Factories and warehouses move heavy material carts between floors, often at night with nobody to push them. They need a driverless pallet truck that finds a cart, goes in under it, lifts it clear of the floor, carries it through aisles and level-entry elevators, and returns to its charging dock by itself. If it strands, a person walking with it must be able to take over by hand. It works indoors on smooth concrete, over several shifts. It is a mid-priced machine: cost counts, but downtime costs the owner more.

The carts and the dock already exist.

| Need | Target or limit |
|---|---|
| Volume | 300 a year |
| Payload | 2000 kg, centred on a cart 600 mm deep |
| Room under the cart | underside 130 mm above the floor, 400 mm between its wheels |
| Cart raised off the floor | at least 80 mm, within 6 s |
| Speed, laden, on the level | 1.25 m/s |
| Short ramps, laden | 5% |
| Running time; full charge | 6 h; 1.5 h at most |
| Dock | two sprung contacts, 144 and 184 mm above the floor; each needs a landing at least 130 × 18 mm |
| Length, width in driverless running | 1300 mm, 730 mm at most |
| Height with a cart raised | 2100 mm at most, for elevator doors |
| Mass without load | 350 kg at most |
| Steering by hand, laden and standing | 100 N at most at the handle |
| Push or pull that the handle must bear | 300 N |
| Heaviest item exchanged by hand in daily use | 20 kg |
| People in the path | detected over the full width in both directions, to ISO 3691-4 |

**Design reasoning**

**Two tonnes over a 130 mm gap**

1. **Support the load from below.** A counterbalanced truck with its front wheels at the cabinet would carry 2000 kg 300 mm ahead of them. A 350 kg truck would need its own centre of mass 1.7 m behind those wheels, and it may be only 1.3 m long. So load rollers run inside the forks. Two tines, 325 mm wide overall with tops at 115 mm, enter the cart.

2. **Four rollers, 100 × 50 mm.** With the forks up they stand 770 mm behind the drive wheel, and the load's centre stands at 660 mm. They carry 2000 × 660/770 = 1714 kg plus about 100 kg of truck, or 450 kg each against a rating of 740 kg.

**One ram must raise both ends equally**

3. **A parallelogram, not rails.** Vertical rails would lift the cabinet end only, and the rollers would need their own synchronised drive. Here a rocker and two upper links join the fork frame to the chassis. As the frame rises 120 mm, cranks on the rocker push two rods, which swing the roller arms down by the same amount. The cabinet and mast rise too, which costs some lifting force but needs no guide rails. The contacts stay on the chassis, so they meet the dock at any fork height.

4. **Hydraulic ram, 50 mm bore.** It lifts about 2187 kg in all: 21.5 kN over 1963 mm² is 109 bar. The relief valve opens at 130 bar, or 25.5 kN. A pack giving 3.1 l/min raises the forks at 26 mm/s. That is 560 W of work; a self-locking screw, less than half efficient, would need over 1.1 kW at its shaft, against the pack's 800 W. The barrel hangs in the frame beside the pump, so its hose hardly moves during the lift.

5. **Rods and pivots.** At the start each arm carries 8.3 kN on a 170 mm lever, and the rod acts at 42.5 mm: 33 kN, or 40 kN at the relief valve. The rods are 25.4 mm S355 and dip under the tine's top. Near mid-length the 33 kN runs 23.5 mm off the section's centre: 112 MPa bending plus 32 MPa compression. The rod bushes see 33 000/(25 × 25) = 53 MPa. Pins are 42CrMo4, hardened and ground. Each crank pin is an eccentric of 1.5 mm throw, which levels its tine by about 6 mm either way.

**Steering a truck whose rear rollers cannot steer**

6. **One steered drive wheel.** The fixed rollers put every turning centre on their own axis, so two fixed driven wheels at the front could only go straight. A single 210 mm wheel turns ±90° under the deck. Motor and brake sit on either side of it, which leaves the space above free for the hand-steering column.

7. **Traction.** Rolling at 2% takes 2300 × 9.81 × 0.02 = 451 N, or 47 N m at the wheel; the 1 kW motor and 25:1 reducer give 72 N m rated. A 5% ramp adds 1128 N, making 166 N m against 214 N m peak. The 8 N m brake holds 8 × 25/0.105 = 1905 N.

8. **Steering.** A 400 W servo drives through 50:1 and an 84/21 gear pair: 200:1, 150 N m rated and 90°/s. Turning the laden wheel at a standstill is estimated at 70 N m. A torque sensor under the column lets the servo add five times the hand's share, leaving 12 N m, or 70 N at the grips 170 mm from the axis.

9. **Casters that do not unload the drive wheel.** Two sprung casters, 560 mm apart, press with about 180 N each. After 10 mm their posts meet stop screws, and the casters then hold the truck upright. At the foot of a 5% ramp they need 124 × 0.05 = 6 mm.

**Docking, seeing and staying awake**

10. **Dock face.** Copper strips, 152 × 22 mm, sit on an acetal block. A 9.5 mm plate and two 19 mm braces take the drive's 214/0.105 = 2.0 kN to the deck.

11. **Sensors.** A safety lidar looks through an open slot just above the contacts, dipping 3° so that its plane is 100 mm high 2 m ahead. The navigation lidar stands on the mast, clear of carts. Two 3D sensors look out under the cart; fork-tip sensors and foam edges guard the tines.

12. **Energy.** 48 V × 30 Ah = 1440 Wh; at 240 W average that is 6 h. The battery slides out by hand.

13. **Cables.** Wheel cables rise through the steering gear's 36 mm bore and cross to the deck in a slack bight. A clipped loop joins frame and deck. The leads to the fork tips run in steel conduits.

**Making 300 a year**

- Frame, chassis and levers: mostly S355 plate, laser cut and welded; the push rods are plasma cut and bored. Bush seats in welded tubes are sized after welding.
- Tines: 7.9 mm S355, laser cut and bent with a 15 mm inside radius.
- Covers and cabinet: DC01 sheet, 1.5 or 1.9 mm, laser cut and in part bent.
- Pins, shafts and ram: turned; the pins, rocker shaft, ram rod and cylinder bore are also ground.
- Switch pod halves and camera visor: moulded ABS, because they are rounded hollow shells; the tools weigh heavily on so few pieces.
- Bought: motors, reducers, brake, wheels, bearings, power pack, battery, sensors, switchgear.

**Assembly and service**

- Weld, bore and coat the chassis and frame.
- Build the wheel drive with its gear and slewing ring; bolt it under the deck, then add column, servo, casters and the deck's electrics.
- Fit rocker, rods, arms and most of the cabinet's electrics to the frame. Shim packs, nominally 3 mm a side, take up welding error.
- Join frame and chassis by rocker pins, links and ram.
- Fit pump, hood, tiller, mast, safety lidar and dock face.
- Set the caster stops, which the cover will hide; fit cover and battery; level the tines; test every stop function.
- In service the pump comes out through a rear hatch, the cabinet's fuses lie behind a panel, and the right cheek and drive wheel come off in place.

**Check against the brief**

- Payload: met by calculation for a centred cart running straight, 450 kg on each roller. A badly centred cart in a sharp turn may put an estimated 670 kg on one roller for a moment, which would overload rollers rated for 625 kg. The tines have no room for bigger ones, so the 100 × 50 mm rollers are specified for 740 kg, a tenth above the estimate. Before release their maker has to confirm that rating, and the load in turns is to be tested.
- Cart room: met; 115 mm high, 331 mm over the pin heads.
- Raise: met; 120 mm less the 15 mm gap is 105 mm, or 90 to 100 mm where the limit switch stops the pump; under 5 s.
- Speed: met in driverless running; 3000/25 rpm on a 210 mm wheel gives 1.32 m/s, which the controller holds to 1.25 m/s, and that lasts until 5 mm is worn off the tread. A 26:1 reducer would give 4% more torque and braking, but fall short after 2 mm, at 1.24 m/s.
- Ramp: torque met for short climbs; tyre grip to be tested. Downhill, the brake alone leaves 1905 − 1128 = 777 N, which would stop the truck from 1.25 m/s in about 2.3 m, beyond the safety lidar's 1.2 m field. So it descends at 0.7 m/s at most, where braking takes about 0.7 m, and the field keeps its full length. The controller sets this limit wherever the map marks a ramp, and everywhere when a laden truck is driven by hand.
- Running time: missed in steady laden travel. 6 h holds only at 240 W average, and such travel takes 451 × 1.25 = 564 W at the wheel. That empties the battery within 2.6 h, so we ask the buyer: how much of the 6 h is laden travel, and may batteries be changed meanwhile? Charge: 30 Ah at 30 A is 1 h; the final taper is to be tested.
- Dock landing and heights: met on a new tyre; the 152 × 22 mm strips, at 144 and 184 mm, leave 2 mm above and below the landing. But 5 mm of tread wear lowers them by 6 mm, so taller strips, clear of the scan plane, have to be worked out.
- Length: met, 1145 mm. Width: 660 mm straight and 716 mm with both casters trailing to one side, but missed when both swing outward after a reversal: 2 × (280 + 105.5) = 771 mm. Their posts must move at least 21 mm inboard.
- Height raised: met, 1910 mm.
- Mass: about 300 kg, met by estimate; to be weighed.
- Hand steering: 70 N estimated with the servo powered; to be tested. With it dead, even the lowered handle takes 70/0.44 = 159 N, a miss. The buyer has yet to say whether a truck without power must be steered; that would need a longer handle, a stronger torque sensor to suit it, and a servo release.
- Handle load: met; 300 N on one grip's end, 157 mm from the stem, gives 171 MPa in the 16 × 2 mm tube and about 200 MPa at its lead hole, against a yield of 355 MPa. Sideways, with the handle lowered and the steering on its stop, 300 N × 0.44 m = 132 N m reaches the torque sensor. That would overload a 100 N m sensor, so it is rated for 150 N m, though it reads less finely.
- Hand exchange: met; the battery weighs 15 kg, about 16 kg with its plate.
- People detection: missed in part. The rear 3D sensors are not safety-rated scanners, and a wedge about 130 mm deep before each front wing is unseen. Safety-rated sensors, to ISO 3691-4, must cover the full width behind and both wedges; their places and price have to be worked out.
- Volume: the processes suit it. Price: not costed.
- Elevator sills: open. From rest, the laden rollers would need about 11 kN to climb an 8 mm edge, or 3.6 kN to leave a 20 mm gap, and the drive gives 2.0 kN. Which steps and gaps do the buyer's elevators have? Any that stop the truck need a bridging plate.

**Open points, not yet in the model below**

- Holding up release: people detection, running time, caster width, elevator sills, dock strips, steering without power, the maker's confirmation of the load rollers' 740 kg.

design.py (build123d, millimetres) builds the pieces and their assembly, and ends with product, the parts list, where each made piece names the folder of its shop programs. Its other words: bodies: what moves as one, the first standing still; joins: how the copies of a body hold; joints: a tree, each at 0 in the pose drawn; stops: copies that meet at the end of a range; loops: pins that close a linkage; couples: gears, screws, belts and cables; rolls: how it runs on the floor; springs: their two ends; cables: drawn only; order: each copy with the way it comes from, and how far; show: about six seconds of the product at work; along: threaded on before the wire is fixed; carries: the load of its use; yearly: how many are made in a year; spec: the ratings, loads, sizes and flows of such a product; drives: what moves each axis; tools: tool points with their payload; unit: two parts of one bought reducer or screw. Part 1 of 5:

FILE: design.py
"""Driverless low-lift pallet truck for material carts, 2000 kg.

The origin lies on the floor under the steering axis; the nose points to -y and the forks to +y.
The chassis stays down. The fork frame, with cabinet and mast, rises on a parallelogram of rocker
and links, and the rocker's cranks swing the load rollers down by the same amount.
"""

import math

from build123d import *


def polar(radius, degrees, centre=(0, 0)):
    return (centre[0] + radius * math.cos(math.radians(degrees)), centre[1] + radius * math.sin(math.radians(degrees)))


def bolt_circle(diameter, count, start=0, centre=(0, 0)):
    return [polar(diameter / 2, start + 360 * k / count, centre) for k in range(count)]


def grid(across, along, centre=(0, 0)):
    return [(centre[0] + i * across / 2, centre[1] + j * along / 2) for i in (-1, 1) for j in (-1, 1)]


def offset_from(point, origin):
    return (point[0] - origin[0], point[1] - origin[1])


# ---------------------------------------------------------------- stock and standards
SIDES = (-1, 1)  # left, right
THIN, SKIN, SHEET = 1.52, 1.9, 3.04  # sheet gauges
PLATE_5, PLATE_6, PLATE_8, PLATE_10, PLATE_13, PLATE_19, PLATE_25 = 4.76, 6.35, 7.94, 9.53, 12.7, 19.05, 25.4
THIN_BEND, SKIN_BEND = 2, 3  # inside radii
PITCH = {3: 0.5, 4: 0.7, 5: 0.8, 6: 1, 8: 1.25, 10: 1.5, 12: 1.75}  # ISO coarse threads
CLEAR = {3: 3.4, 4: 4.5, 5: 5.5, 6: 6.6, 8: 9, 10: 11}  # ISO 273 medium
CIRCLIP = {6: (5.7, 0.7), 12: (11.5, 1), 20: (19, 1.2), 25: (23.9, 1.2)}  # DIN 471: groove, thickness
CIRCLIP_SHAPE = {6: (1.3, 2.7, 1.2), 12: (1.8, 3.3, 1.7), 20: (2.6, 4, 2), 25: (3, 4.4, 2)}  # width, lug, plier hole
SPRING_PIN_WALL = {10: 2, 12: 2.5}  # ISO 8752
CLINCH_HOLE = 5.4  # for a self-clinching nut M4
TRUNK_D, STEERED_D, CLIP_W, CLIP_T, CLIP_TAB = 30, 20, 12, 1.4, 8  # P-clips: the two bundles, the band, from the bundle to the screw
TRUNK_AXIS, STEERED_AXIS, CLIP_LEGS = TRUNK_D / 2 + CLIP_T, STEERED_D / 2 + CLIP_T, 2 * CLIP_T + 0.2
TRUNK_SCREW, STEERED_SCREW = TRUNK_D / 2 + CLIP_TAB, STEERED_D / 2 + CLIP_TAB
BUSH_OD = {12: 14, 20: 23, 25: 28, 30: 34}  # ISO 3547 wrapped bushes, in H7 bores
FIT = 0.04  # taken off a shaft that runs or slips in its bore
LEAD_IN = 0.5  # chamfer at the mouth of a seat
SLIP = 0.3  # play of a plate over a tube or channel that it is welded to
PLAY = 0.8  # between pieces that are welded or bent, and coated before they meet
WALL, DRAFT = 2.5, 3  # of the mouldings
SEAM = 0.2  # between sheets that meet at a welded corner
SHIM_PACK, SHIM_OD = 3, {20: 28, 25: 35}  # DIN 988 rings, stacked from 1 to 5 thick to suit each weldment and leave 0.5 of play
SWITCH_HOLE = 22.3  # IEC 60947 panel hole
SENSOR_D, SENSOR_L, TIP_SENSOR_L, TILLER_SWITCH_L = 12, 32, 26, 22  # M12 x 1 barrel sensors
AERIAL_HOLE = 6.5

# ---------------------------------------------------------------- orange cover and charging plate
COVER_X, WING_Y, COVER_BACK = 305, -95, 100
COVER_Z, COVER_TOP, SKIRT_Z = 197, 522, 120
NOSE_Y, NOSE_X, NOSE_ROOT_X = -160, 128, 181
NOTCH_X, NOTCH_TOP = 100, 238
COVER_HEEL_R = 20
COVER_SCREW_X, COVER_SCREW_Z = 249, 244
THROAT = [(62, -92, 40), (190, COVER_BACK)]  # the opening in the top, round the column and the ram
BRACKET_X, BRACKET_Y, BRACKET_TOP = 122, NOSE_Y + SKIN + 0.6, 246
BRACKET_BACK = BRACKET_Y + PLATE_10
RELIEF_W, RELIEF_SKIN = 63, 2.2  # the bracket's back is milled away before the lidar, which it never touches
SCAN_Z, SCAN_DIP = 204, 3  # the scan plane leaves just over the charging block and dips: it is 200 high 80 ahead, and 100 high 2 m ahead
SCAN_SLOT_X, SCAN_SLOT_TOP = 98, 216  # open: no pane stands in the beam
BRACE_X, BRACE_BACK, BRACE_KNEE, BRACE_TOE, BRACE_THREAD_L = SCAN_SLOT_X, -95, 250, 10, 19  # two braces take the drive's full push from the contacts to the deck
BRACE_SCREW_Y = (-139, -104)
BRACKET_SCREWS = [(s * (BRACE_X + PLATE_19 / 2), y) for s in SIDES for y in BRACE_SCREW_Y]
PAD_W, PAD_H, PAD_T, PAD_Z = 165, 72, 9, 162
LUG_ROOM_X = 70  # behind each strip the steel is cut away, beyond the reach of a cable lug
STRIP_W, STRIP_H, STRIP_R, STRIP_SINK = 152, 22, 3.5, 2
STRIP_Z, STRIP_SCREW_X, PAD_SCREW_X = (144, 184), 21, 25
PAD_SCREW_Z = sum(STRIP_Z) / 2
STRIP_FACE = BRACKET_Y - PAD_T + STRIP_SINK - PLATE_5
LOW_LIDAR, LOW_LIDAR_Y, LOW_LIDAR_DROP = (50, 40, 69), -131, 82  # its case; its axis in the scan plane; from its base to that plane
LOW_LIDAR_SCREWS, LOW_LIDAR_THREAD_L = [(s * 17, 0) for s in SIDES], 10
WEDGE_W, WEDGE_D, WEDGE_SCREW_X, WEDGE_SINK = 75, 20, 31, 10  # the lidar hangs from the deck on a wedge, which gives it its dip

# ---------------------------------------------------------------- chassis
DECK_Z, DECK_T = 298, PLATE_19
DECK_TOP = DECK_Z + DECK_T
DECK_FRONT, DECK_BACK, DECK_TAIL_X, DECK_HOLE = -150, 143, 171, 130
DECK_CABLE_HOLE, DECK_CABLE_D = (-76, -124), 30
DECK_RIB_H = 40
TRUNK_X = -72
TRUNK_CLIP, STEERED_CLIP = (TRUNK_X, 122), (-52, -100)
LEG_FRONT, LEG_R, LUG_FRONT, LUG_R = 55, 26, 88, 28

# ---------------------------------------------------------------- casters
BLOCK_W, BLOCK_D, BLOCK_Z, BLOCK_THREAD_L = 68, 46, 200, 11
POST_X, POST_Y = 280, WING_Y + SKIN + BLOCK_D / 2
BLOCK_SCREW_U = COVER_SCREW_X - POST_X
BLOCK_SCREWS = [(BLOCK_SCREW_U, s * 11.5) for s in SIDES]
POST_D, POST_FOOT_D, POST_Z, POST_STEP = 25, 26, 140, 182
POST_TRAVEL, POST_STOP_L = (-5, 10), 80  # the post gives way to a ramp or a sill; then the floor of its bore meets a stop screw, and the caster carries the truck
POST_RISE = POST_TRAVEL[1] + 2  # room to back the screw off as the drive tyre wears
POST_POCKET_D, POST_POCKET = 27, 8  # in the deck, for the spring and the risen post
POST_TOP = DECK_Z + POST_POCKET - POST_RISE
GUIDE_Z, GUIDE_W, GUIDE_DEPTH = 236, 8.2, 3  # the keyway that the guide screw runs in
POST_BUSH_L = 15
POST_BUSH_Z = (BLOCK_Z, DECK_Z - POST_BUSH_L)
STEM_PIN_D, STEM_PIN_L, STEM_SCREW_Z, STEM_SCREW_L = 18, 32, 157, 20
CASTER_D, CASTER_W, CASTER_TRAIL, CASTER_PLATE = 100, 45, 54, (100, 112, 5)
SPRING_OD, SPRING_WIRE, SPRING_COILS, SPRING_FREE, SPRING_BORE, SPRING_Z = 17, 3, 11.5, 65, 18, 248  # it stands inside the post, round the stop screw
SPRING_L = DECK_Z + POST_POCKET - SPRING_Z

# ---------------------------------------------------------------- wheel drive
WHEEL_D, WHEEL_W, RIM_D = 210, 70, 180
AXLE_Z = WHEEL_D / 2
TRACTION_RATIO = 25
CHEEK_X, CHEEK_HALF, CHEEK_TOE, CHEEK_PILOT = 45, 53, 56, 60
CHEEK_EAR, CHEEK_EAR_H = 74, 20  # the screws go in from below, so the right cheek and the wheel come off in place
CHEEK_OUT = CHEEK_X + PLATE_19
CHEEK_CABLE_Z, CHEEK_CABLE_D = 229, 26
REDUCER_D, HUB_D, HUB_FLANGE_D, HUB_FACE = 100, 130, 160, -12
REDUCER_SCREWS, WHEEL_SCREWS = bolt_circle(82, 6), bolt_circle(146, 6)
MOTOR_SCREWS, BRAKE_SCREWS = bolt_circle(120, 4, 45), bolt_circle(90, 3, 90)
MOTOR_D, MOTOR_L, MOTOR_EAR, MOTOR_SHAFT = 106, 56, 8, 14
BRAKE_D, BRAKE_L = 103, 49.8
CBORE = {8: (14.5, 8.6)}  # counterbores for cap screws: diameter, depth

# ---------------------------------------------------------------- steering
MODULE, GEAR_TEETH, PINION_TEETH, BACKLASH = 2.5, 84, 21, 0.15
PINION_X = MODULE * (GEAR_TEETH + PINION_TEETH) / 2
GEAR_Z, GEAR_T, GEAR_BOSS_D, GEAR_BORE = 250, 20, 114, 36
RING_Z, RING_H, RING_BORE, RING_SPLIT, RING_OD = 276, 24, 80, 122, 165
RING_TOP = RING_Z + RING_H
CHEEK_SCREWS = grid(2 * CHEEK_X + PLATE_19, 2 * (CHEEK_EAR - 10))
COLUMN_CIRCLE = 97
COLUMN_SCREWS, GEAR_SCREWS, RING_SCREWS = bolt_circle(COLUMN_CIRCLE, 6), bolt_circle(COLUMN_CIRCLE, 6, 30), bolt_circle(148, 8, 22.5)
STEER_RANGE, STEER_STOP, STOP_R, STOP_D, STOP_L = 90, 92, 90, 12, 40
STOP_ANGLE = STEER_STOP + 2 * math.degrees(math.asin(STOP_D / 2 / STOP_R))
GEAR_STOP, DECK_STOPS = polar(STOP_R, 180), [polar(STOP_R, 180 + s * STOP_ANGLE) for s in SIDES]
PINION_Z, PINION_T, PINION_L, PINION_HUB = 248, 24, 48, 40
SERVO_SHAFT, SERVO_SHAFT_END, SERVO_PILOT, SERVO_FLANGE, KEY_W, KEY_TOP = 20, 262, 60, 10, 6, 12.8  # DIN 6885 key 6 x 6
SERVO_SCREWS = bolt_circle(100, 4, 45, (PINION_X, 0))
FOOT_D, FOOT_T, COLUMN_D, COLUMN_WALL = 116, 12, 60, 5
TORQUE_H, TORQUE_FLANGE, TORQUE_NECK = 32, 12, 84  # the column stands on a sensor of the hand's torque, which the steering motor follows
COLUMN_WINDOW_Z, COLUMN_WINDOW_D = 538, 30
GUARD_Z, GUARD_BORE, GUARD_R, GUARD_BAY, GUARD_TAB = 242, 200, 109, 163, 16
GUARD_SCREW_OUT = THIN_BEND + THIN + GUARD_TAB / 2
FRONT_GUARD_SCREWS, REAR_GUARD_SCREWS = [(-GUARD_R - GUARD_SCREW_OUT, 0), (GUARD_BAY + GUARD_SCREW_OUT, 0)], [(s * 9, GUARD_R + GUARD_SCREW_OUT) for s in SIDES]

# ---------------------------------------------------------------- orange box and tiller
BOX_X, BOX_FRONT, BOX_BACK, BOX_Z, BOX_TOP = 68, -178, 32, 569, 683
FLOOR_Z = BOX_Z + 2
FLOOR_TOP = FLOOR_Z + PLATE_10
BOX_SCREWS = [(s * 45, FLOOR_Z + PLATE_10 / 2) for s in SIDES]
NECK_X, NECK_FRONT, NECK_Z = 42, -72, 490
NECK_CLIP_Z = 500  # the cables that cross the steering axis hang from a clip inside the neck
STEM_Y, STEM_W, STEM_D, STEM_WALL, STEM_Z, STEM_TOP = -110, 50, 25, 2.5, 674, 977
STEM_SLOT, STEM_SLOT_AT = (18, 6.35), (10, 929)
STEM_PLATE_W, STEM_PLATE_Z = 40, (701, 776)
HINGE, TILLER_RANGE = (-153, 666), 80  # low and ahead of the stem, so that the bar swings clear of the raised cabinet at full lock
KNUCKLE_FRONT, KNUCKLE_BACK, KNUCKLE_TOP, KNUCKLE_HUB_R = -128, -91, 772, 14
SLEEVE_D, SLEEVE_L, BAR_HOLE = 18, 65, 16.27  # 41/64 inch drill
YOKE_X, YOKE_TOP = SLEEVE_L / 2 + 0.5, 680
BOX_SLOT = (YOKE_X + 0.5, HINGE[0] - KNUCKLE_HUB_R - 1.5, KNUCKLE_BACK + 7)  # half its width, from, to
STOP_PIN_D, STOP_PIN_L, STOP_SLOT_R, QUADRANT_R = 10, 80, 32, 44  # the pin meets the ends of an arc slot in each knuckle
TILLER_STOP = polar(STOP_SLOT_R, 0, HINGE)
CAM_R, CAM_SPAN, TILLER_SWITCH_R = 62, (-88, -32), 54
TILLER_SWITCHES = [polar(TILLER_SWITCH_R, angle, HINGE) for angle in (-80, -20)]  # the cam covers one to 8 degrees (upright), the other from 12 to 68 (held for driving by hand)
EYE_LUG_R, EYE_LUG_X, EYE_LUG_FOOT, EYE_PIN, EYE_HOLE = 7.5, 3.5, (-43, -3), 6, 6.2
HEEL = polar(26, 240, HINGE)
STRUT_L, STRUT_STROKE, STRUT_ROD, STRUT_TUBE, STRUT_BODY, STRUT_EYE, STRUT_END = 147, 40, 6, 15, 62, 12, 20  # the gas spring as fitted
STRUT_FOOT = (HEEL[0] + STRUT_L, HEEL[1])
BAR_Z, BAR_D, BAR_WALL, BAR_X = 965, 16, 2, 176
GRIP_D, GRIP_BORE, GRIP_FROM, GRIP_TO = 22, 15.4, 75, 182
POD_X, POD_FRONT, POD_BACK, POD_Z, POD_TOP = 55, -138, -88, 937, 987
POD_SCREWS, POD_SEAT = [(s * 42, 949) for s in SIDES], 3
BELLY, BELLY_HOLE = (-18, -120), 12.4  # the emergency reverse button faces the operator when the tiller is down
THROTTLE_D, THROTTLE_L, THROTTLE_X = 38, 17, POD_X + 1
BAR_LEAD_X, BAR_LEAD_D, BAR_OUTLET_D = THROTTLE_X + 8, 6, 10  # the switches' leads run inside the bar

LIFT = 120
ROCKER = (250, 150)
SWING = (-150, LIFT / 2)  # from a pivot on the frame to its mate on the chassis
ROCKER_TIP = (ROCKER[0] + SWING[0], ROCKER[1] + SWING[1])
RAM_FOOT, RAM_HEAD = (120, 385), (120, 650)
LINK_PIVOT = offset_from(RAM_FOOT, SWING)
ROD_EYE = polar(56, 216.5, ROCKER)
ROLLER_D, ROLLER_W, ROLLER_CORE = 100, 50, 76
ARM_PIVOT, ARM_L = (646, 46), 170  # the rollers stand at y = 816 with the forks down, and at 770 with them up
ARM_ANGLE = -math.degrees(math.asin((ARM_PIVOT[1] - ROLLER_D / 2) / ARM_L))
ROLLER = polar(ARM_L, ARM_ANGLE, ARM_PIVOT)
EAR_PIN = polar(48, 114, ARM_PIVOT)
CLEVIS_GAP, ROD_GAP = 20 + 2 * SHIM_PACK, PLATE_25 + 1
CLEVIS_W, ROD_CLEVIS_W = CLEVIS_GAP + 2 * PLATE_13, ROD_GAP + 2 * PLATE_13
CRANK_BORE, CRANK_TIP_R, CRANK_TAIL = 30, 23, 20  # each crank pin is an eccentric that levels its tine by 6 either way
THROW, THROW_ANGLE, INDEX_D, INDEX_T, INDEX_NOTCHES, NOTCH_D = 1.5, 72, 38, 6, 8, 10.3  # a screw's head lies in one notch of the pin's head
CRANK_PIN = polar(-THROW, THROW_ANGLE, ROD_EYE)
INDEX_R, INDEX_ANGLE = 21.5, -18
INDEX_SCREW = polar(INDEX_R, INDEX_ANGLE, CRANK_PIN)
ROCKER_D, ROCKER_BORE, ROCKER_L, ROCKER_HUB_R, ROCKER_ARM_X, ROCKER_TIP_R = 60, 32, 324, 40, 135, 23
SHAFT_D, SHAFT_THREAD_L, CAP_D, CAP_T = 30, 17, 38, 6
EYE_R, LINK_R = 20, 24
ROD_TOP, ROD_BELLY, ROD_WAIST = 101, 50, 74  # the rod dips under the tine's top and clears the arm's hub
ARM_HUB_D, ARM_HUB_BORE, ARM_HUB_L, ARM_HUB_R, ARM_TIP_R = 42, 26, 127, 27, 20
SHIM_T, BEARING_D, BEARING_OD, BEARING_W = 2, 20, 47, 14  # bearing 6204
ARM_CHEEK_X = ROLLER_W + 1.5 * SHIM_T + PLAY / 2
ROLLER_X = (ROLLER_W + SHIM_T) / 2
AXLE_L = 2 * (ARM_CHEEK_X + PLATE_10)
SPACER_L = ROLLER_W - 2 * BEARING_W

# ---------------------------------------------------------------- ram, measured from its upper pin: the barrel hangs in the frame, so the hose stays still
RAM_OD, RAM_BORE, RAM_ROD, RAM_EYE_W = 60, 50, 36, 36
RAM_TAIL, RAM_FLATS, RAM_SEAM, RAM_FLOOR = -24, 50, 54, 58
SUMP_D, SUMP_DEPTH = 42, 1.5  # lets the oil behind the piston when it is home
PORT_Z, PORT_D, PORT_PITCH, PORT_DEPTH, OIL_WAY = 38, 13.16, 1.337, 12, 6  # G1/4
ELBOW_OUT, ELBOW_L, HOSE_D, HOSE_R = 34, 26, 12, 90  # DN6 hose to EN 857 bends to 75
PISTON_L, SEAL_D, SEAL_W, SEAL_Z = 20, 40, 7, 6
GLAND_Z = RAM_FLOOR + PISTON_L + LIFT
GLAND_NOSE, GLAND_IN, GLAND_L, GLAND_THREAD, GLAND_PITCH = 12, 27, 36, 54, 1.5
RAM_TOP = GLAND_Z + GLAND_IN
RAM_PINS = RAM_HEAD[1] - RAM_FOOT[1]
O_RING_CORD, SEAL_LIP = 2, 0.4  # the cord is squeezed by a fifth; each lip stands this far proud before fitting
O_RING_Z, O_RING_GROOVE, O_RING_W, WIPER_D, WIPER_H, SPANNER_D, SPANNER_DEPTH = 3, 46.8, 2.7, 44, 5, 4, 3

# ---------------------------------------------------------------- fork frame and cabinet
CABINET_X, CABINET_FRONT, CABINET_BACK = 280, 175, 360
CABINET_Z, SHOULDER_Z, CABINET_TOP, CABINET_TOP_X, CABINET_R = 60, 640, 795, 251, 10
FRAME_Y, FRAME_X, BULKHEAD_Y = CABINET_FRONT + SKIN, CABINET_X - PLATE_13, CABINET_BACK - PLATE_13
LIFTING_HOLE, LIFTING_D = (216, 540), 10
SILL_Z, SILL_TOP = 42, 80
SHELF_Z, TIE_MID, TIE_NOTCH = 245, 605, 250
SHELF_TOP, TIE_Z, TIE_TOP = SHELF_Z + PLATE_13, TIE_MID - PLATE_13 / 2, TIE_MID + PLATE_13 / 2
PANEL_SCREW_X, PANEL_SCREW_Z = 232, (SHELF_Z + PLATE_13 / 2, TIE_MID)
BACK_SCREWS, HOOD_SCREWS = [[(s * 200, z) for s in SIDES] for z in (626, 781)]
PANEL_OPENING = [(240, CABINET_Z), (240, 232, 8), (110, 232, 8), (110, 480, 8), (34, 540, 8), (34, 680, 6), (16, 700, 6), (16, 765, 12)]
RIB_X = RAM_EYE_W / 2 + 0.5
RIB_OUT = RIB_X + PLATE_13
LINK_X = RIB_OUT + 0.5
LINK_SPAN = 2 * (LINK_X + PLATE_19) + 0.2
LINK_HOLE = 25.2  # bored before welding, and held in line on a mandrel
LIFT_SENSORS = [(200, 375), (200, 330)]  # the link covers the first in the stroke's first 8 mm, and has left both in its last
SENSOR_WELL_D, SENSOR_WELL = 26, 5  # keeps the rib's steel away from each switch's head
CROWN_X, CROWN_FRONT, CROWN_BACK, CROWN_TOP = 62, 88, CABINET_FRONT - 1, 690
CROWN_Z = CROWN_TOP - PLATE_13
MAST_SCREWS = grid(96, 58, (0, (CROWN_FRONT + CROWN_BACK) / 2))
FORK_W, TINE_W, FORK_TOP, TINE_Z, TINE_BEND = 325, 150, 115, 50, 15
TINE_X = (FORK_W - TINE_W) / 2
TINE_FRONT, TINE_TAPER, TIP_FACE, FORK_TIP = 300, 740, 870, 909  # from the tip plate's face on, all is bumper
TINE_END = TIP_FACE - PLATE_6
TINE_WINDOW, TINE_LOBE_R = (68, 590, 696), 27  # width, from, to
CONDUIT_D, CONDUIT_WALL, CONDUIT_Z, CONDUIT_Y = 14, 1.5, 88, (305, 835)  # inside each tine's inner flange
CONDUIT_X = TINE_W / 2 - PLATE_8 - CONDUIT_D / 2
HEEL_PLATE_Y = 294
TIP_Z, TIP_SENSOR_Z, EDGE_W, EDGE_LEAD = 74, 98, 140, (56, CONDUIT_Z)
LOAD_Y = CABINET_BACK + 300  # the rated load centre: a cart 600 deep
FORK_CAMERA_Z, FORK_CAMERA_SCREW_X, LENS_D, LENS_HOLE, CAMERA_DEPTH = 215, 30, 20, 24, 26
REAR_SENSORS, REAR_SENSOR_SCREW_X = [(s * 221, 88) for s in SIDES], 20  # beside the tines and lower than their tops, they look under the cart and beyond it
RIB_CABLE_HOLE, RIB_CABLE_D = (294, 225), 16
BATTERY_X, BATTERY_W, BATTERY_D, BATTERY_H = 157, 190, 165, 300
BATTERY_SCREWS = [(BATTERY_X, z) for z in (232, 578)]
PACK, PACK_FEET, PACK_PORT, PACK_COIL, PACK_STUD_Z = (-185, 268), [(68, 10), (-35, 66)], (85, -10, 114), (10, 125), 297
PACK_GAUGE, PRESSURE_SENSOR_L = (-40, 40, 145), 64  # the gauge port, on the ram's side of the check valve
HATCH_X, HATCH_W, HATCH_LAP = -174, 160, 10  # the pack is checked, filled and drawn out through the bulkhead
HATCH_SCREWS = [(HATCH_X + s * 60, z) for s in SIDES for _, z in BATTERY_SCREWS]
GUIDE_H, GUIDE_Y = 40, CABINET_BACK - BATTERY_D - PLAY - PLATE_5
PLUG_W, PLUG_H, PLUG_IN, PLUG_BODY, PLUG_EAR, PLUG_SCREW_X = 30, 16, 10, (40, 11, 32), 4, 26  # the battery slides onto this connector
BATTERY_INSERTS = grid(140, 120, (0, 110))
HAND_HOLD, HAND_HOLD_Z, HANDLE_D = (90, 200, 48), 130, 18  # a recess with an upright bar: drawn by its foot, carried by its middle
SHELF_CABLE_HOLES, SHELF_CABLE_D = [(0, 300)], 30
PACK_HOLE, TRUNK_HOLE, BATTERY_HOLE, TIE_CABLE_D = (-185, 278), (TRUNK_X, 288), (80, 298), 40
LOOP_NOTCH, LOOP_CLIP = (40, 305), (TRUNK_X, 480)  # the cables to the chassis hang from the clip, through the shelf
SHOULDER_LEAN = math.degrees(math.atan2(CABINET_X - CABINET_TOP_X, CABINET_TOP - SHOULDER_Z))
STOP_Y, STOP_Z = 280, 696
STOP_X = CABINET_X - (STOP_Z - SHOULDER_Z) * math.tan(math.radians(SHOULDER_LEAN))
TOP_Y, ISOLATOR_X, KEY_X, AERIAL_X = 270, -94, -192, (134, 173)
RESET = (174, 745)
LOWERING_KNOB, LOWERING_HOLE = (PACK[0] + PACK_COIL[0], SHELF_TOP + PACK_COIL[1]), 30  # a finger lets the forks down without power

# ---------------------------------------------------------------- cased electrics: (width, depth, height), centre
ON_DECK = {"Traction drive": ((130, 100, 52), (-205, 30)), "Steering drive": ((70, 100, 45), (240, 30)), "Charge relay": ((44, 36, 48), (-175, -62)),
           "Sounder": ((44, 36, 40), (200, -62)), "Steering fuse": ((36, 24, 26), (111, 72))}
ON_TIE = {"Computer": ((125, 100, 48), (188, 238)), "24 V converter": ((56, 44, 30), (140, 322)), "12 V converter": ((56, 44, 30), (226, 322)),
          "Safety controller": ((52, 90, 72), (75, 226)), "Main contactor": ((48, 48, 64), (-85, 218)), "Pump contactor": ((48, 48, 64), (-190, 218)),
          "Fuse": ((64, 28, 26), (-105, 328)), "Busbar": ((80, 28, 26), (-210, 328)), "Charge fuse": ((36, 24, 26), (-129, 297)), "Precharge resistor": ((40, 18, 26), (-129, 270))}
UNITS = ON_DECK | ON_TIE
STUDS = {"Steering fuse": 2, "Charge relay": 2, "Main contactor": 2, "Pump contactor": 2, "Fuse": 4, "Busbar": 4, "Charge fuse": 2, "Precharge resistor": 2}
SOCKETS = {"Traction drive": 9, "Steering drive": 7, "Sounder": 1, "Computer": 11, "24 V converter": 5, "12 V converter": 4, "Safety controller": 24}
CASE_EAR, CASE_EAR_T, STUD_H, SOCKET_DEPTH, DRIVE_SOCKET_Z, LOGIC_SOCKET_Z = 12, 3, 10, 3, 27, 14
BOARD_W, BOARD_D, BOARD_T, BOARD_AT, BOARD_LIFT = 96, 88, 1.6, (0, 302), 10
BOARD_HOLES = grid(BOARD_W - 9, BOARD_D - 9)
BOARD_PLUGS = {"pump": (-28, 37), "valve": (-12, 37), "charge": (4, 37), "supply": (28, 37), "down": (-28, -37), "up": (-14, -37),
               "stop": (16, 37), "computer": (41, -16), "battery": (41, 0), "drives": (41, 16)}

# ---------------------------------------------------------------- mast, screen and head
MAST_W, MAST_D, MAST_WALL, MAST_Y, MAST_TOP = 60, 40, 4, 122, 1606
MAST_Z, MAST_FRONT, MAST_BACK = CROWN_TOP + PLATE_10, MAST_Y - MAST_D / 2, MAST_Y + MAST_D / 2
MAST_INLET_Z, MAST_INLET_D, EARTH_Z = 742, 30, 814
SCREEN_W, SCREEN_H, SCREEN_Z, SCREEN_FACE, GLASS_T = 300, 198, 1407, 54, 3
SCREEN_TOP = SCREEN_Z + SCREEN_H / 2
VESA, TRAY_SCREWS, SCREEN_CABLE_D = grid(100, 100), grid(30, 140), 22  # VESA 100
SCREEN_AERIALS = [(-104, 78), (122, 78)]
COLLAR_Z, COLLAR_SCREW_X, COLLAR_SCREW_Z, KNEE_Z, BROW_Z, HEAD_TOP = 1507, 15, 1518, 1531, 1659, 1706
HEAD_X, HEAD_FRONT, HEAD_BACK = 60.5, 82.5, 191.5  # inside faces
HEAD_RIM = HEAD_TOP - PLATE_5
HEAD_FRAME_Z = MAST_TOP - 10
HEAD_CABLE_Z, HEAD_CABLE_D, CAMERA_CABLE_Z, CAMERA_SLOT = (1625, 1678), 16, 1636, (17, 8)  # a USB-C plug, 12.35 x 6.5, passes each
CHIN, CHIN_X, CHIN_L, CAMERA_TILT = (-183, 1610), 48, 54, 32
BOOM_X, BOOM_TIP, BOOM_TIP_Z, BOOM_TOP = 30, CHIN[0] + PLATE_5, 1628, 1660
BOOM_SCREW_Y, BOOM_SCREW_Z = (-158, -110), 1648
VISOR_X, VISOR_Z = 49, 1642  # at its heel, from which roof and rim are measured
VISOR_ROOF = [polar(-15, 90 + DRAFT), polar(50, 90 + DRAFT), (-27, 68), (-42, 68), (-58, -15)]
VISOR_RIM = [(30, 0), (-3, 0), (-14, -5), (-49, 9), (-80, 9)]
VISOR_SCREWS = [(s * 18, 1676) for s in SIDES]
CAMERA, CAMERA_AT, CAMERA_SCREW_X = (78, 26, 24), 25, 22.5
LIDAR_D, LIDAR_BASE_H, LIDAR_H, LIDAR_RIM = 74, 39, 84, 3
LIDAR_SCREWS = [(s * 20, 40) for s in SIDES]
LIDAR_RIBS, ELBOW_SCREWS, ELBOW_EAR = 8, [(s * 20, 1683) for s in SIDES], 2.5  # under the lidar's cap; the ears of its plug


# ================================================================ sketch and feature helpers
def outline(*corners):
    """A polygon; a corner (u, v, r) is rounded to r."""
    with BuildSketch() as shape:
        Polygon(*[corner[:2] for corner in corners], align=None)
        for u, v, radius in (corner for corner in corners if len(corner) > 2):
            fillet(shape.vertices().sort_by_distance((u, v, 0))[0], radius)
    return shape.sketch


def both_halves(half):
    """The corners of a symmetric outline, from those of its right half."""
    return [*half, *[(-u, *rest) for u, *rest in reversed(half)]]


def patch(u0, u1, v0, v1, radius=0):
    return outline(*[(u, v, radius) if radius else (u, v) for u, v in ((u0, v0), (u1, v0), (u1, v1), (u0, v1))])


def lever(end, root_r, end_r):
    """Two rounds, at the origin and at end, and the tangents between them."""
    way = math.degrees(math.atan2(end[1], end[0]))
    flare = math.degrees(math.acos((root_r - end_r) / math.hypot(*end)))
    with BuildSketch() as shape:
        with BuildLine():
            a, b, c, d = polar(root_r, way - flare), polar(end_r, way - flare, end), polar(end_r, way + flare, end), polar(root_r, way + flare)
            Line(a, b)
            ThreePointArc(b, polar(end_r, way, end), c)
            Line(c, d)
            ThreePointArc(d, polar(root_r, way + 180), a)
        make_face()
    return shape.sketch


def lug(left, right, base, centre, radius):
    """A lug that stands on the line v = base, from u = left to right, and ends round about centre."""
    up = 1 if centre[1] > base else -1
    touch = []
    for u, hand in ((left, -up), (right, up)):
        du, dv = offset_from((u, base), centre)
        touch.append(polar(radius, math.degrees(math.atan2(dv, du) + hand * math.acos(radius / math.hypot(du, dv))), centre))
    with BuildSketch() as shape:
        with BuildLine():
            Polyline(touch[0], (left, base), (right, base), touch[1])
            ThreePointArc(touch[1], (centre[0], centre[1] + up * radius), touch[0])
        make_face()
    return shape.sketch


def sector(radius, start, end):
    with BuildSketch() as shape:
        with BuildLine():
            Polyline(polar(radius, end), (0, 0), polar(radius, start))
            ThreePointArc(*[polar(radius, angle) for angle in (start, (start + end) / 2, end)])
        make_face()
    return shape.sketch


def beside(points, distance):
    """The polyline that runs at this distance to the left of the given one."""
    normals = [Vector(a[1] - b[1], b[0] - a[0]).normalized() for a, b in zip(points, points[1:])]
    mitres = [(m + n) / (1 + m.dot(n)) for m, n in zip([normals[0], *normals], [*normals, normals[-1]])]
    return [(p[0] + distance * m.X, p[1] + distance * m.Y) for p, m in zip(points, mitres)]


def bent(points, thickness, radius):
    """The section of a bent sheet. The points run along one face, with the metal on their left."""
    near, far = list(points), beside(points, thickness)
    for k, (a, b, c) in enumerate(zip(points, points[1:], points[2:]), 1):
        turns_left = (b[0] - a[0]) * (c[1] - b[1]) > (b[1] - a[1]) * (c[0] - b[0])
        near[k] = (*near[k], radius + thickness * turns_left)
        far[k] = (*far[k], radius + thickness * (not turns_left))
    return outline(*near, *reversed(far))


def channel(half, depth, thickness, radius):
    """A U section with its back on v = 0 and its legs toward -v."""
    return bent([(half, -depth), (half, 0), (-half, 0), (-half, -depth)], thickness, radius)


def turned(profile):
    """A solid of revolution about z, from the corners (r, z) of its half section."""
    with BuildPart() as piece:
        with BuildSketch(Plane.XZ):
            add(outline(*profile))
        revolve(axis=Axis.Z)
    return piece.part


def ring_profile(bore, outside, z0, z1):
    return [(bore / 2, z0), (outside / 2, z0), (outside / 2, z1), (bore / 2, z1)]


def rod(diameter, z0, z1):
    return turned(ring_profile(0, diameter, z0, z1))


def cone(diameter, z0, z1, draft):
    """A drafted round that has this diameter at z0 and widens toward z1."""
    return turned([(0, z0), (diameter / 2, z0), (diameter / 2 + abs(z1 - z0) * math.tan(math.radians(draft)), z1), (0, z1)])


def blind_hole(diameter, depth):
    """Down from z = 0, with the drill's point."""
    return turned([(0, 0), (diameter / 2, 0), (diameter / 2, -depth), (0, -depth - 0.3 * diameter)])


def blind_thread(size, depth, pitch=None):
    """A tapped blind hole down from z = 0: the thread, and the tap drill that runs on below it."""
    pitch = pitch or PITCH[size]
    core, bottom = round(size - pitch, 1) / 2, -depth - 2 * pitch
    return turned([(0, 0), (size / 2, 0), (size / 2, -depth), (core, -depth), (core, bottom), (0, bottom - 0.6 * core)])


def seat(diameter, top, *places):
    """Through bores for a pin, a bush or a spigot, led in at z = top."""
    with Locations(*[(u, v, top) for u, v in places or [(0, 0)]]):
        CounterSinkHole(diameter / 2, diameter / 2 + LEAD_IN, counter_sink_angle=90)


def facing(point, way, x_dir=None):
    """The place at a point whose z axis looks the given way."""
    return Location(Plane(origin=point, z_dir=way, x_dir=x_dir or ((0, 1, 0) if way[0] else (1, 0, 0))))


def upright(x, at=(0, 0)):
    """The place of a plate that is drawn in (y, z) and is thick from x toward +x."""
    return facing((x, *at), (1, 0, 0))


def across(y, at=(0, 0)):
    """The place of a plate that is drawn in (x, z) and is thick from y toward -y."""
    return facing((at[0], y, at[1]), (0, -1, 0))


def outward(side, x, at=(0, 0)):
    """The place at side * x whose z axis looks away from the centre line, with y up."""
    return facing((side * x, *at), (side, 0, 0), (0, side, 0))


def pair(inner, thickness, at=(0, 0), middle=0):
    """The places of two upright plates whose inner faces lie at middle -+ inner."""
    return [upright(middle - inner - thickness, at), upright(middle + inner, at)]


def gear_outline(teeth):
    """Involute teeth of 20 degrees; the first stands on +x."""
    pitch_r, pressure = MODULE * teeth / 2, math.radians(20)
    base_r, root_r, tip_r = pitch_r * math.cos(pressure), pitch_r - 1.25 * MODULE, pitch_r + MODULE
    involute = lambda angle: math.tan(angle) - angle
    half = lambda r: math.degrees((math.pi * MODULE / 2 - BACKLASH) / (2 * pitch_r) + involute(pressure) - involute(math.acos(min(base_r / r, 1))))
    start_r = max(base_r, root_r)
    radii = [start_r + (tip_r - start_r) * k / 4 for k in range(5)]
    step = 360 / teeth
    with BuildLine() as tooth:
        for hand in SIDES:
            Spline(*[polar(r, hand * half(r)) for r in radii])
            if root_r < base_r:
                Line(polar(root_r, hand * half(base_r)), polar(base_r, hand * half(base_r)))
        ThreePointArc(*[polar(tip_r, hand * half(tip_r)) for hand in (-1, 0, 1)])
        ThreePointArc(polar(root_r, half(start_r)), polar(root_r, step / 2), polar(root_r, step - half(start_r)))
    return Face(Wire([edge.rotate(Axis.Z, k * step) for k in range(teeth) for edge in tooth.edges()]))


def tray(width, length, depth, thickness, radius):
    """A sheet with its outer face on z = 0 and four flanges folded down, their corners closed but for a relief."""
    zone = radius + thickness + 0.5
    with BuildPart() as piece:
        for plane, span, reach in ((Plane.XZ, width, length), (Plane.YZ, length, width)):
            with BuildSketch(plane):
                add(channel(span / 2, depth, thickness, radius))
            extrude(amount=reach / 2 - zone, both=True)
        with Locations((0, 0, -(depth + zone) / 2)):
            with Locations(*[(0, s * (length - thickness) / 2) for s in SIDES]):
                Box(width, thickness, depth - zone)
            with Locations(*[(s * (width - thickness) / 2, 0) for s in SIDES]):
                Box(thickness, length - 2 * (thickness + SEAM), depth - zone)
    return piece.part


def case_screws(units):
    return [(x + s * (size[0] + CASE_EAR) / 2, y) for size, (x, y) in units.values() for s in SIDES]


# ================================================================ chassis
DECK_CLIP_SCREWS = [polar(TRUNK_SCREW, 0, TRUNK_CLIP), polar(STEERED_SCREW, 90, STEERED_CLIP)]
POSTS = [(s * POST_X, POST_Y) for s in SIDES]
LOW_LIDAR_PLACE = Pos(0, LOW_LIDAR_Y, SCAN_Z) * Rot(SCAN_DIP, 0, 0) * Pos(0, 0, LOW_LIDAR_DROP)
WEDGE_Y, WEDGE_T = LOW_LIDAR_PLACE.position.Y, DECK_Z - LOW_LIDAR_PLACE.position.Z
WEDGE_SCREWS = [(s * WEDGE_SCREW_X, WEDGE_Y) for s in SIDES]


def make_deck():
    edge_x, edge_y = COVER_X - SKIN - 0.6, WING_Y + SKIN + 0.6
    with BuildPart() as deck:
        with BuildSketch():
            add(outline(*both_halves([(NOSE_X, DECK_FRONT, 8), (NOSE_ROOT_X - 5, edge_y, 8), (edge_x, edge_y, 6), (edge_x, COVER_BACK - 4, 10),
                                      (DECK_TAIL_X, COVER_BACK - 4, 10), (DECK_TAIL_X, DECK_BACK + 6, 6)])))
            Circle(DECK_HOLE / 2, mode=Mode.SUBTRACT)
        extrude(amount=DECK_T)
        Hole(RING_OD / 2, RING_TOP - DECK_Z)  # the slewing ring's register
        with Locations(*POSTS):
            Hole(POST_POCKET_D / 2, POST_POCKET)
        seat(SERVO_PILOT, DECK_T, (PINION_X, 0))
        block_screws = [(s * (POST_X + u), POST_Y + v) for s in SIDES for u, v in BLOCK_SCREWS]
        for diameter, places in ((CLEAR[6], RING_SCREWS), (6, SERVO_SCREWS), (STOP_D, DECK_STOPS), (SENSOR_D, [GEAR_STOP]), (10, POSTS),
                                 (CLEAR[10], block_screws), (CLEAR[8], BRACKET_SCREWS), (CLEAR[5], WEDGE_SCREWS), (DECK_CABLE_D, [DECK_CABLE_HOLE]),
                                 (5, case_screws(ON_DECK) + FRONT_GUARD_SCREWS + REAR_GUARD_SCREWS + DECK_CLIP_SCREWS)):
            with Locations(*places):
                Hole(diameter / 2)
    return deck.part


def make_deck_leg():
    with BuildPart() as leg:
        with BuildSketch():
            add(lug(LEG_FRONT - ROCKER_TIP[0], DECK_BACK - ROCKER_TIP[0], DECK_Z - ROCKER_TIP[1], (0, 0), LEG_R))
        extrude(amount=PLATE_13)
        seat(20, PLATE_13)
    return leg.part


def make_deck_rib():
    """Under the deck's tail, from leg to leg: it carries the ram's push across to the rocker's pull."""
    with BuildPart() as rib:
        with BuildSketch():
            Rectangle(2 * (ROCKER_ARM_X - CLEVIS_W / 2), DECK_RIB_H, align=(Align.CENTER, Align.MAX))
        extrude(amount=PLATE_13)
    return rib.part


def make_ram_lug():
    with BuildPart() as ram_lug:
        with BuildSketch():
            add(lug(LUG_FRONT - RAM_FOOT[0], DECK_BACK - RAM_FOOT[0], DECK_TOP - RAM_FOOT[1], (0, 0), LUG_R))
        extrude(amount=PLATE_13)
        seat(25, PLATE_13)
    return ram_lug.part


def make_caster_block():
    """About the post's axis, outboard toward +x. It is symmetric front to back, so it serves both sides."""
    inboard, height = BLOCK_D / 2 - BLOCK_W, DECK_Z - BLOCK_Z
    with BuildPart() as block:
        with BuildSketch():
            add(patch(inboard, BLOCK_D / 2, -BLOCK_D / 2, BLOCK_D / 2, 4))
        extrude(amount=height)
        seat(BUSH_OD[POST_D], height)
        with Locations(*[(u, v, height) for u, v in BLOCK_SCREWS]):
            add(blind_thread(10, 18), mode=Mode.SUBTRACT)
        with Locations(*[facing((BLOCK_SCREW_U, s * BLOCK_D / 2, COVER_SCREW_Z - BLOCK_Z), (0, s, 0)) for s in SIDES]):
            add(blind_thread(5, BLOCK_THREAD_L), mode=Mode.SUBTRACT)
        with Locations(upright(0, (0, COVER_SCREW_Z - BLOCK_Z))):
            add(rod(5, 0, BLOCK_D / 2), mode=Mode.SUBTRACT)
        with Locations(upright(0, (0, GUIDE_Z - BLOCK_Z))):
            add(rod(8, inboard, 0), mode=Mode.SUBTRACT)
    return block.part


POST_L, POST_R = POST_TOP - POST_Z, (POST_D - FIT) / 2
POST_PROFILE = [(0, STEM_PIN_L + 2), (STEM_PIN_D / 2, STEM_PIN_L + 2), (STEM_PIN_D / 2, 0), (POST_FOOT_D / 2, 0), (POST_FOOT_D / 2, POST_STEP - POST_Z),
                (POST_R, POST_STEP - POST_Z), (POST_R, POST_L - 0.6), (POST_R - 0.6, POST_L), (SPRING_BORE / 2, POST_L), (SPRING_BORE / 2, SPRING_Z - POST_Z), (0, SPRING_Z - POST_Z)]
GUIDE_L = GUIDE_W + POST_RISE - POST_TRAVEL[0] + 1  # the screw only keeps the post from falling out
GUIDE_MID = GUIDE_Z - POST_TRAVEL[0] - POST_Z + (8 - GUIDE_L) / 2


def make_caster_post():
    with BuildPart() as post:
        add(turned(POST_PROFILE))
        with BuildSketch(Plane.YZ.offset(GUIDE_DEPTH - POST_D / 2)):
            with Locations((0, GUIDE_MID)):
                SlotOverall(GUIDE_L, GUIDE_W, rotation=90)
        extrude(amount=-POST_D, mode=Mode.SUBTRACT)
        with Locations(upright(0, (0, STEM_SCREW_Z - POST_Z))):
            add(rod(4, -POST_FOOT_D, 0), mode=Mode.SUBTRACT)
    return post.part


def make_caster_spring():
    return turned(ring_profile(SPRING_OD - 2 * SPRING_WIRE, SPRING_OD, 0, SPRING_L))


COVER_PLAN = [(NOSE_X, NOSE_Y), (NOSE_ROOT_X, WING_Y), (COVER_X, WING_Y), (COVER_X, COVER_BACK)]


def make_front_cover():
    facet = Vector(*offset_from(COVER_PLAN[1], COVER_PLAN[0])).normalized()
    skirt_end, square = Vector(*COVER_PLAN[1]) - facet * 4, Vector(facet.Y, -facet.X) * 20
    with BuildPart() as cover:
        with BuildSketch(Plane.XY.offset(SKIRT_Z)):
            add(bent([(-x, y) for x, y in reversed(COVER_PLAN)] + COVER_PLAN, SKIN, SKIN_BEND))
        extrude(amount=COVER_TOP - SKIN - SKIRT_Z)
        with BuildSketch(Plane.XY.offset(SKIRT_Z)):  # only the nose reaches down to the skirt
            a, b = skirt_end + square, skirt_end - square
            add(outline(*both_halves([(b.X, b.Y), (a.X, a.Y), (COVER_X + 5, a.Y), (COVER_X + 5, COVER_BACK + 5)])))
        extrude(amount=COVER_Z - SKIRT_Z, mode=Mode.SUBTRACT)
        fillet(cover.edges().filter_by(Axis.X).group_by(Axis.Y)[-1].group_by(Axis.Z)[0], COVER_HEEL_R)
        with BuildSketch(Plane.XZ):
            add(patch(-NOTCH_X, NOTCH_X, SKIRT_Z - 5, NOTCH_TOP, 1))
        extrude(amount=-NOSE_Y, mode=Mode.SUBTRACT)
        with Locations(*[across(WING_Y, (s * COVER_SCREW_X, COVER_SCREW_Z)) for s in SIDES], upright(0, (POST_Y, COVER_SCREW_Z))):
            Hole(CLEAR[6] / 2)
    return cover.part


def make_cover_top():
    with BuildPart() as top:
        with BuildSketch():
            rim = [(*corner, SKIN + SKIN_BEND) for corner in COVER_PLAN[:-1]]
            add(outline(*both_halves([*rim, COVER_PLAN[-1], *reversed(THROAT)])))
        extrude(amount=SKIN)
    return top.part

def make_charging_bracket():
    """Its front face lies on z = 0; its y is the truck's z."""
    with BuildPart() as bracket:
        with BuildSketch():
            add(patch(-BRACKET_X, BRACKET_X, SKIRT_Z, BRACKET_TOP, 3))
            add([patch(-SCAN_SLOT_X, SCAN_SLOT_X, PAD_Z + PAD_H / 2, SCAN_SLOT_TOP, 3), patch(-LUG_ROOM_X, LUG_ROOM_X, STRIP_Z[1] - STRIP_H / 2, SCAN_Z, 3),
                 patch(-LUG_ROOM_X, LUG_ROOM_X, STRIP_Z[0] - STRIP_H / 2, STRIP_Z[0] + STRIP_H / 2, 3)], mode=Mode.SUBTRACT)
        extrude(amount=PLATE_10)
        with BuildSketch(Plane.XY.offset(RELIEF_SKIN)):
            add(patch(-RELIEF_W / 2, RELIEF_W / 2, SCAN_SLOT_TOP, BRACKET_TOP))
        extrude(amount=PLATE_10, mode=Mode.SUBTRACT)
        with Locations(*[(s * PAD_SCREW_X, PAD_SCREW_Z) for s in SIDES]):
            Hole(4 / 2)
    return bracket.part


def make_charging_brace():
    """About the front end of its upper edge, which is screwed to the deck."""
    depth = BRACE_BACK - BRACKET_BACK
    with BuildPart() as brace:
        with BuildSketch():
            add(outline((0, 0), (0, SKIRT_Z - DECK_Z), (BRACE_TOE, SKIRT_Z - DECK_Z, 3), (depth, BRACE_KNEE - DECK_Z, 20), (depth, 0)))
        extrude(amount=PLATE_19)
        with Locations(*[facing((y - BRACKET_BACK, 0, PLATE_19 / 2), (0, 1, 0)) for y in BRACE_SCREW_Y]):
            add(blind_thread(8, BRACE_THREAD_L), mode=Mode.SUBTRACT)
    return brace.part


WEDGE_MOUTHS = [Pos(x, 0, -WEDGE_T) * Rot(SCAN_DIP, 0, 0) * Pos(0, 0, WEDGE_T / math.cos(math.radians(SCAN_DIP))) for x, _ in LOW_LIDAR_SCREWS]


def make_lidar_wedge():
    """About the middle of its upper face; the lidar's screws are sunk into that, square to the lower one."""
    fall = WEDGE_D / 2 * math.tan(math.radians(SCAN_DIP))
    with BuildPart() as wedge:
        with BuildSketch(Plane.YZ):
            add(outline((-WEDGE_D / 2, 0), (-WEDGE_D / 2, -WEDGE_T - fall), (WEDGE_D / 2, fall - WEDGE_T), (WEDGE_D / 2, 0)))
        extrude(amount=WEDGE_W / 2, both=True)
        with Locations(*[mouth * Pos(0, 0, 1) for mouth in WEDGE_MOUTHS]):
            CounterSinkHole(CLEAR[4] / 2, WEDGE_SINK / 2 + 1, counter_sink_angle=90)
        with Locations(*[(x, 0) for x, _ in WEDGE_SCREWS]):
            Hole(5 / 2)
    return wedge.part


def make_charging_block():
    with BuildPart() as pad:
        with BuildSketch():
            RectangleRounded(PAD_W, PAD_H, 3)
        extrude(amount=PAD_T)
        with BuildSketch(Plane.XY.offset(PAD_T)):
            with Locations(*[(0, z - PAD_Z) for z in STRIP_Z]):
                RectangleRounded(STRIP_W + 0.4, STRIP_H + 0.4, STRIP_R)
        extrude(amount=-STRIP_SINK, mode=Mode.SUBTRACT)
        with Locations(*[(s * STRIP_SCREW_X, z - PAD_Z) for s in SIDES for z in STRIP_Z]):
            Hole(CLEAR[5] / 2)
        with Locations(*[(s * PAD_SCREW_X, PAD_SCREW_Z - PAD_Z) for s in SIDES]):
            Hole(CLEAR[4] / 2)
    return pad.part


def make_charging_strip():
    with BuildPart() as strip:
        with BuildSketch():
            RectangleRounded(STRIP_W, STRIP_H, STRIP_R)
        extrude(amount=PLATE_5)
        with Locations(*[(s * STRIP_SCREW_X, 0, PLATE_5) for s in SIDES]):
            CounterSinkHole(CLEAR[5] / 2, 2.24 * 5 / 2, counter_sink_angle=90)  # ISO 10642
    return strip.part


# ================================================================ wheel carrier and steering
def make_wheel_cheek():
    """About the axle; its outer face is the upper one."""
    height = GEAR_Z - AXLE_Z
    with BuildPart() as cheek:
        with BuildSketch():
            add(outline(*both_halves([(CHEEK_HALF, -CHEEK_TOE, 20), (CHEEK_HALF, height - CHEEK_EAR_H, 2), (CHEEK_EAR, height - CHEEK_EAR_H), (CHEEK_EAR, height)])))
            with Locations((0, CHEEK_CABLE_Z - AXLE_Z)):
                Circle(CHEEK_CABLE_D / 2, mode=Mode.SUBTRACT)
        extrude(amount=PLATE_19)
        seat(CHEEK_PILOT, PLATE_19)
        with Locations(*[(u, v, PLATE_19) for u, v in REDUCER_SCREWS]):
            CounterBoreHole(CLEAR[8] / 2, CBORE[8][0] / 2, CBORE[8][1])
        with Locations(*MOTOR_SCREWS):
            Hole(6 / 2)
        with Locations(*BRAKE_SCREWS):
            Hole(5 / 2)
        with Locations(*[facing((y, height, PLATE_19 / 2), (0, 1, 0)) for _, y in CHEEK_SCREWS[:2]]):
            Hole(CLEAR[10] / 2)
    return cheek.part


GEAR_BOSS_H, GEAR_TIP_R, PINION_TIP_R = RING_Z - GEAR_Z, MODULE * (GEAR_TEETH + 2) / 2, MODULE * (PINION_TEETH + 2) / 2
GEAR_PROFILE = [(GEAR_BORE / 2, 0), (GEAR_TIP_R, 0), (GEAR_TIP_R, GEAR_T), (GEAR_BOSS_D / 2, GEAR_T), (GEAR_BOSS_D / 2, GEAR_BOSS_H), ((RING_BORE - FIT) / 2, GEAR_BOSS_H),
                ((RING_BORE - FIT) / 2, GEAR_BOSS_H + 4), (RING_BORE / 2 - 1, GEAR_BOSS_H + 5), (GEAR_BORE / 2, GEAR_BOSS_H + 5)]
PINION_PROFILE = [(SERVO_SHAFT / 2, 0), (PINION_TIP_R, 0), (PINION_TIP_R, PINION_T), (PINION_HUB / 2, PINION_T), (PINION_HUB / 2, PINION_L - 1),
                  (PINION_HUB / 2 - 1, PINION_L), (SERVO_SHAFT / 2 + 0.8, PINION_L), (SERVO_SHAFT / 2, PINION_L - 0.8)]


def make_steering_gear():
    with BuildPart() as gear:
        with BuildSketch():
            add(gear_outline(GEAR_TEETH))
            Circle(GEAR_BORE / 2, mode=Mode.SUBTRACT)
        extrude(amount=GEAR_T)
        add(turned([(GEAR_BORE / 2, GEAR_T), *GEAR_PROFILE[3:]]))
        with Locations(*CHEEK_SCREWS):
            Hole(10 / 2)
        with Locations(*GEAR_SCREWS):
            Hole(6 / 2)
        with Locations(GEAR_STOP):
            Hole(STOP_D / 2)
    return gear.part


def make_steering_pinion():
    with BuildPart() as pinion:
        with BuildSketch():
            add(gear_outline(PINION_TEETH))
            Circle(SERVO_SHAFT / 2, mode=Mode.SUBTRACT)
        extrude(amount=PINION_T)
        add(turned([(SERVO_SHAFT / 2, PINION_T), *PINION_PROFILE[3:]]))
        with BuildSketch():
            add(patch(0, KEY_TOP, -KEY_W / 2, KEY_W / 2))
        extrude(amount=PINION_L, mode=Mode.SUBTRACT)
    return pinion.part


def gear_guard(corners, walls, tabs, screws):
    """A floor under the teeth. The edges that start at the corners in walls are folded up; those in tabs are folded out again, under the deck."""
    out, height = THIN_BEND + THIN, DECK_Z - GUARD_Z - THIN
    with BuildPart() as guard:
        with BuildSketch():
            add(outline(*corners))
            Circle(GUARD_BORE / 2, mode=Mode.SUBTRACT)
            with Locations((PINION_X, 0)):
                Circle(7, mode=Mode.SUBTRACT)  # round the pinion's screw
        extrude(amount=THIN)
        for k in walls:
            start, end = Vector(*corners[k]), Vector(*corners[k + 1])
            back = (start - end).normalized()
            with BuildSketch(Plane((start + end) / 2, x_dir=(-back.Y, back.X, 0), z_dir=back)):
                add(bent([(-1, 0), (out, 0), (out, height), *[(out + GUARD_TAB, height)] * (k in tabs)], THIN, THIN_BEND))
            extrude(amount=(end - start).length / 2 - 3, both=True)
        with Locations(*screws):
            Hole(CLEAR[5] / 2)
    return guard.part


def make_front_guard():
    """It wraps the pinion, and leaves a gap that the lidar closes."""
    lidar = [(-29, -120), (-29, 2 - GUARD_R), (29, 2 - GUARD_R), (29, -120)]
    return gear_guard([(-60, 46), (-GUARD_R, 46), (-GUARD_R, -48), *lidar, (GUARD_BAY, -33), (GUARD_BAY, 38), (100, 38), (60, 38)], (1, 2, 6, 7, 8), (1, 7), FRONT_GUARD_SCREWS)


def make_rear_guard():
    return gear_guard(both_halves([(GUARD_R - 2, 47), (45, GUARD_R)]), (0, 1, 2), (1,), REAR_GUARD_SCREWS)


COLUMN_BORE = COLUMN_D - 2 * COLUMN_WALL
FOOT_PROFILE = [(GEAR_BORE / 2, -5), (RING_BORE / 2 - 1, -5), ((RING_BORE - FIT) / 2, -4), ((RING_BORE - FIT) / 2, 0), (FOOT_D / 2, 0), (FOOT_D / 2, FOOT_T),
                ((COLUMN_BORE - SLIP) / 2, FOOT_T), ((COLUMN_BORE - SLIP) / 2, FOOT_T + 3), (COLUMN_BORE / 2 - 1, FOOT_T + 4), (GEAR_BORE / 2, FOOT_T + 4)]
COLUMN_Z = RING_TOP + TORQUE_H + FOOT_T


def make_column_foot():
    with BuildPart() as foot:
        add(turned(FOOT_PROFILE))
        with Locations(*COLUMN_SCREWS):
            Hole(CLEAR[6] / 2)
    return foot.part


def make_steering_column():
    with BuildPart() as column:
        add(turned(ring_profile(COLUMN_BORE, COLUMN_D, 0, FLOOR_Z - COLUMN_Z)))
        with Locations(across(0, (0, COLUMN_WINDOW_Z - COLUMN_Z))):
            add(rod(COLUMN_WINDOW_D, 0, COLUMN_D), mode=Mode.SUBTRACT)
    return column.part


def make_column_neck():
    with BuildPart() as neck:
        with BuildSketch():
            add(bent([(-NECK_X, -10), (-NECK_X, NECK_FRONT), (NECK_X, NECK_FRONT), (NECK_X, -10)], PLATE_5, 5))
        extrude(amount=FLOOR_Z - NECK_Z)
        with Locations(across(NECK_FRONT, (STEERED_SCREW, NECK_CLIP_Z - NECK_Z))):
            Hole(CLEAR[5] / 2, 2 * PLATE_5)
    return neck.part


def make_box_floor():
    with BuildPart() as floor:
        with BuildSketch():
            add(patch(THIN + PLAY - BOX_X, BOX_X - THIN - PLAY, BOX_FRONT + THIN + PLAY, BOX_BACK - THIN, 3))
            Circle(COLUMN_WINDOW_D / 2, mode=Mode.SUBTRACT)
            with Locations(*[(x, y) for x, y in COLUMN_SCREWS if y < BOX_BACK]):
                Circle(12 / 2, mode=Mode.SUBTRACT)  # lets the driver down to the column's screws
        extrude(amount=PLATE_10)
        with Locations(*[facing((x, BOX_BACK - THIN, PLATE_10 / 2), (0, 1, 0)) for x, _ in BOX_SCREWS]):
            add(blind_thread(4, 10), mode=Mode.SUBTRACT)
    return floor.part


def make_tiller_yoke():
    nose, throat = HINGE[0] - KNUCKLE_HUB_R, HEEL[0] + 9  # the gas spring's pin passes before the throat
    with BuildPart() as yoke:
        with BuildSketch():
            add(outline((throat - 3, FLOOR_TOP), (KNUCKLE_BACK + 11, FLOOR_TOP), (KNUCKLE_BACK + 3, YOKE_TOP, 12), (nose, YOKE_TOP, 12), (nose, HINGE[1] - 11, 8), (throat, HINGE[1] - 15, 4)))
        extrude(amount=PLATE_6)
        seat(12, PLATE_6, HINGE)
        seat(STOP_PIN_D, PLATE_6, TILLER_STOP)
        with Locations(*TILLER_SWITCHES):
            Hole(SENSOR_D / 2)
    return yoke.part


def make_eye_lug():
    """About the gas spring's fixed pin."""
    with BuildPart() as eye_lug:
        with BuildSketch():
            add(lug(*EYE_LUG_FOOT, FLOOR_TOP - STRUT_FOOT[1], (0, 0), EYE_LUG_R))
        extrude(amount=PLATE_5)
        seat(EYE_HOLE, PLATE_5)
    return eye_lug.part


BOX_Y = (BOX_FRONT + BOX_BACK) / 2
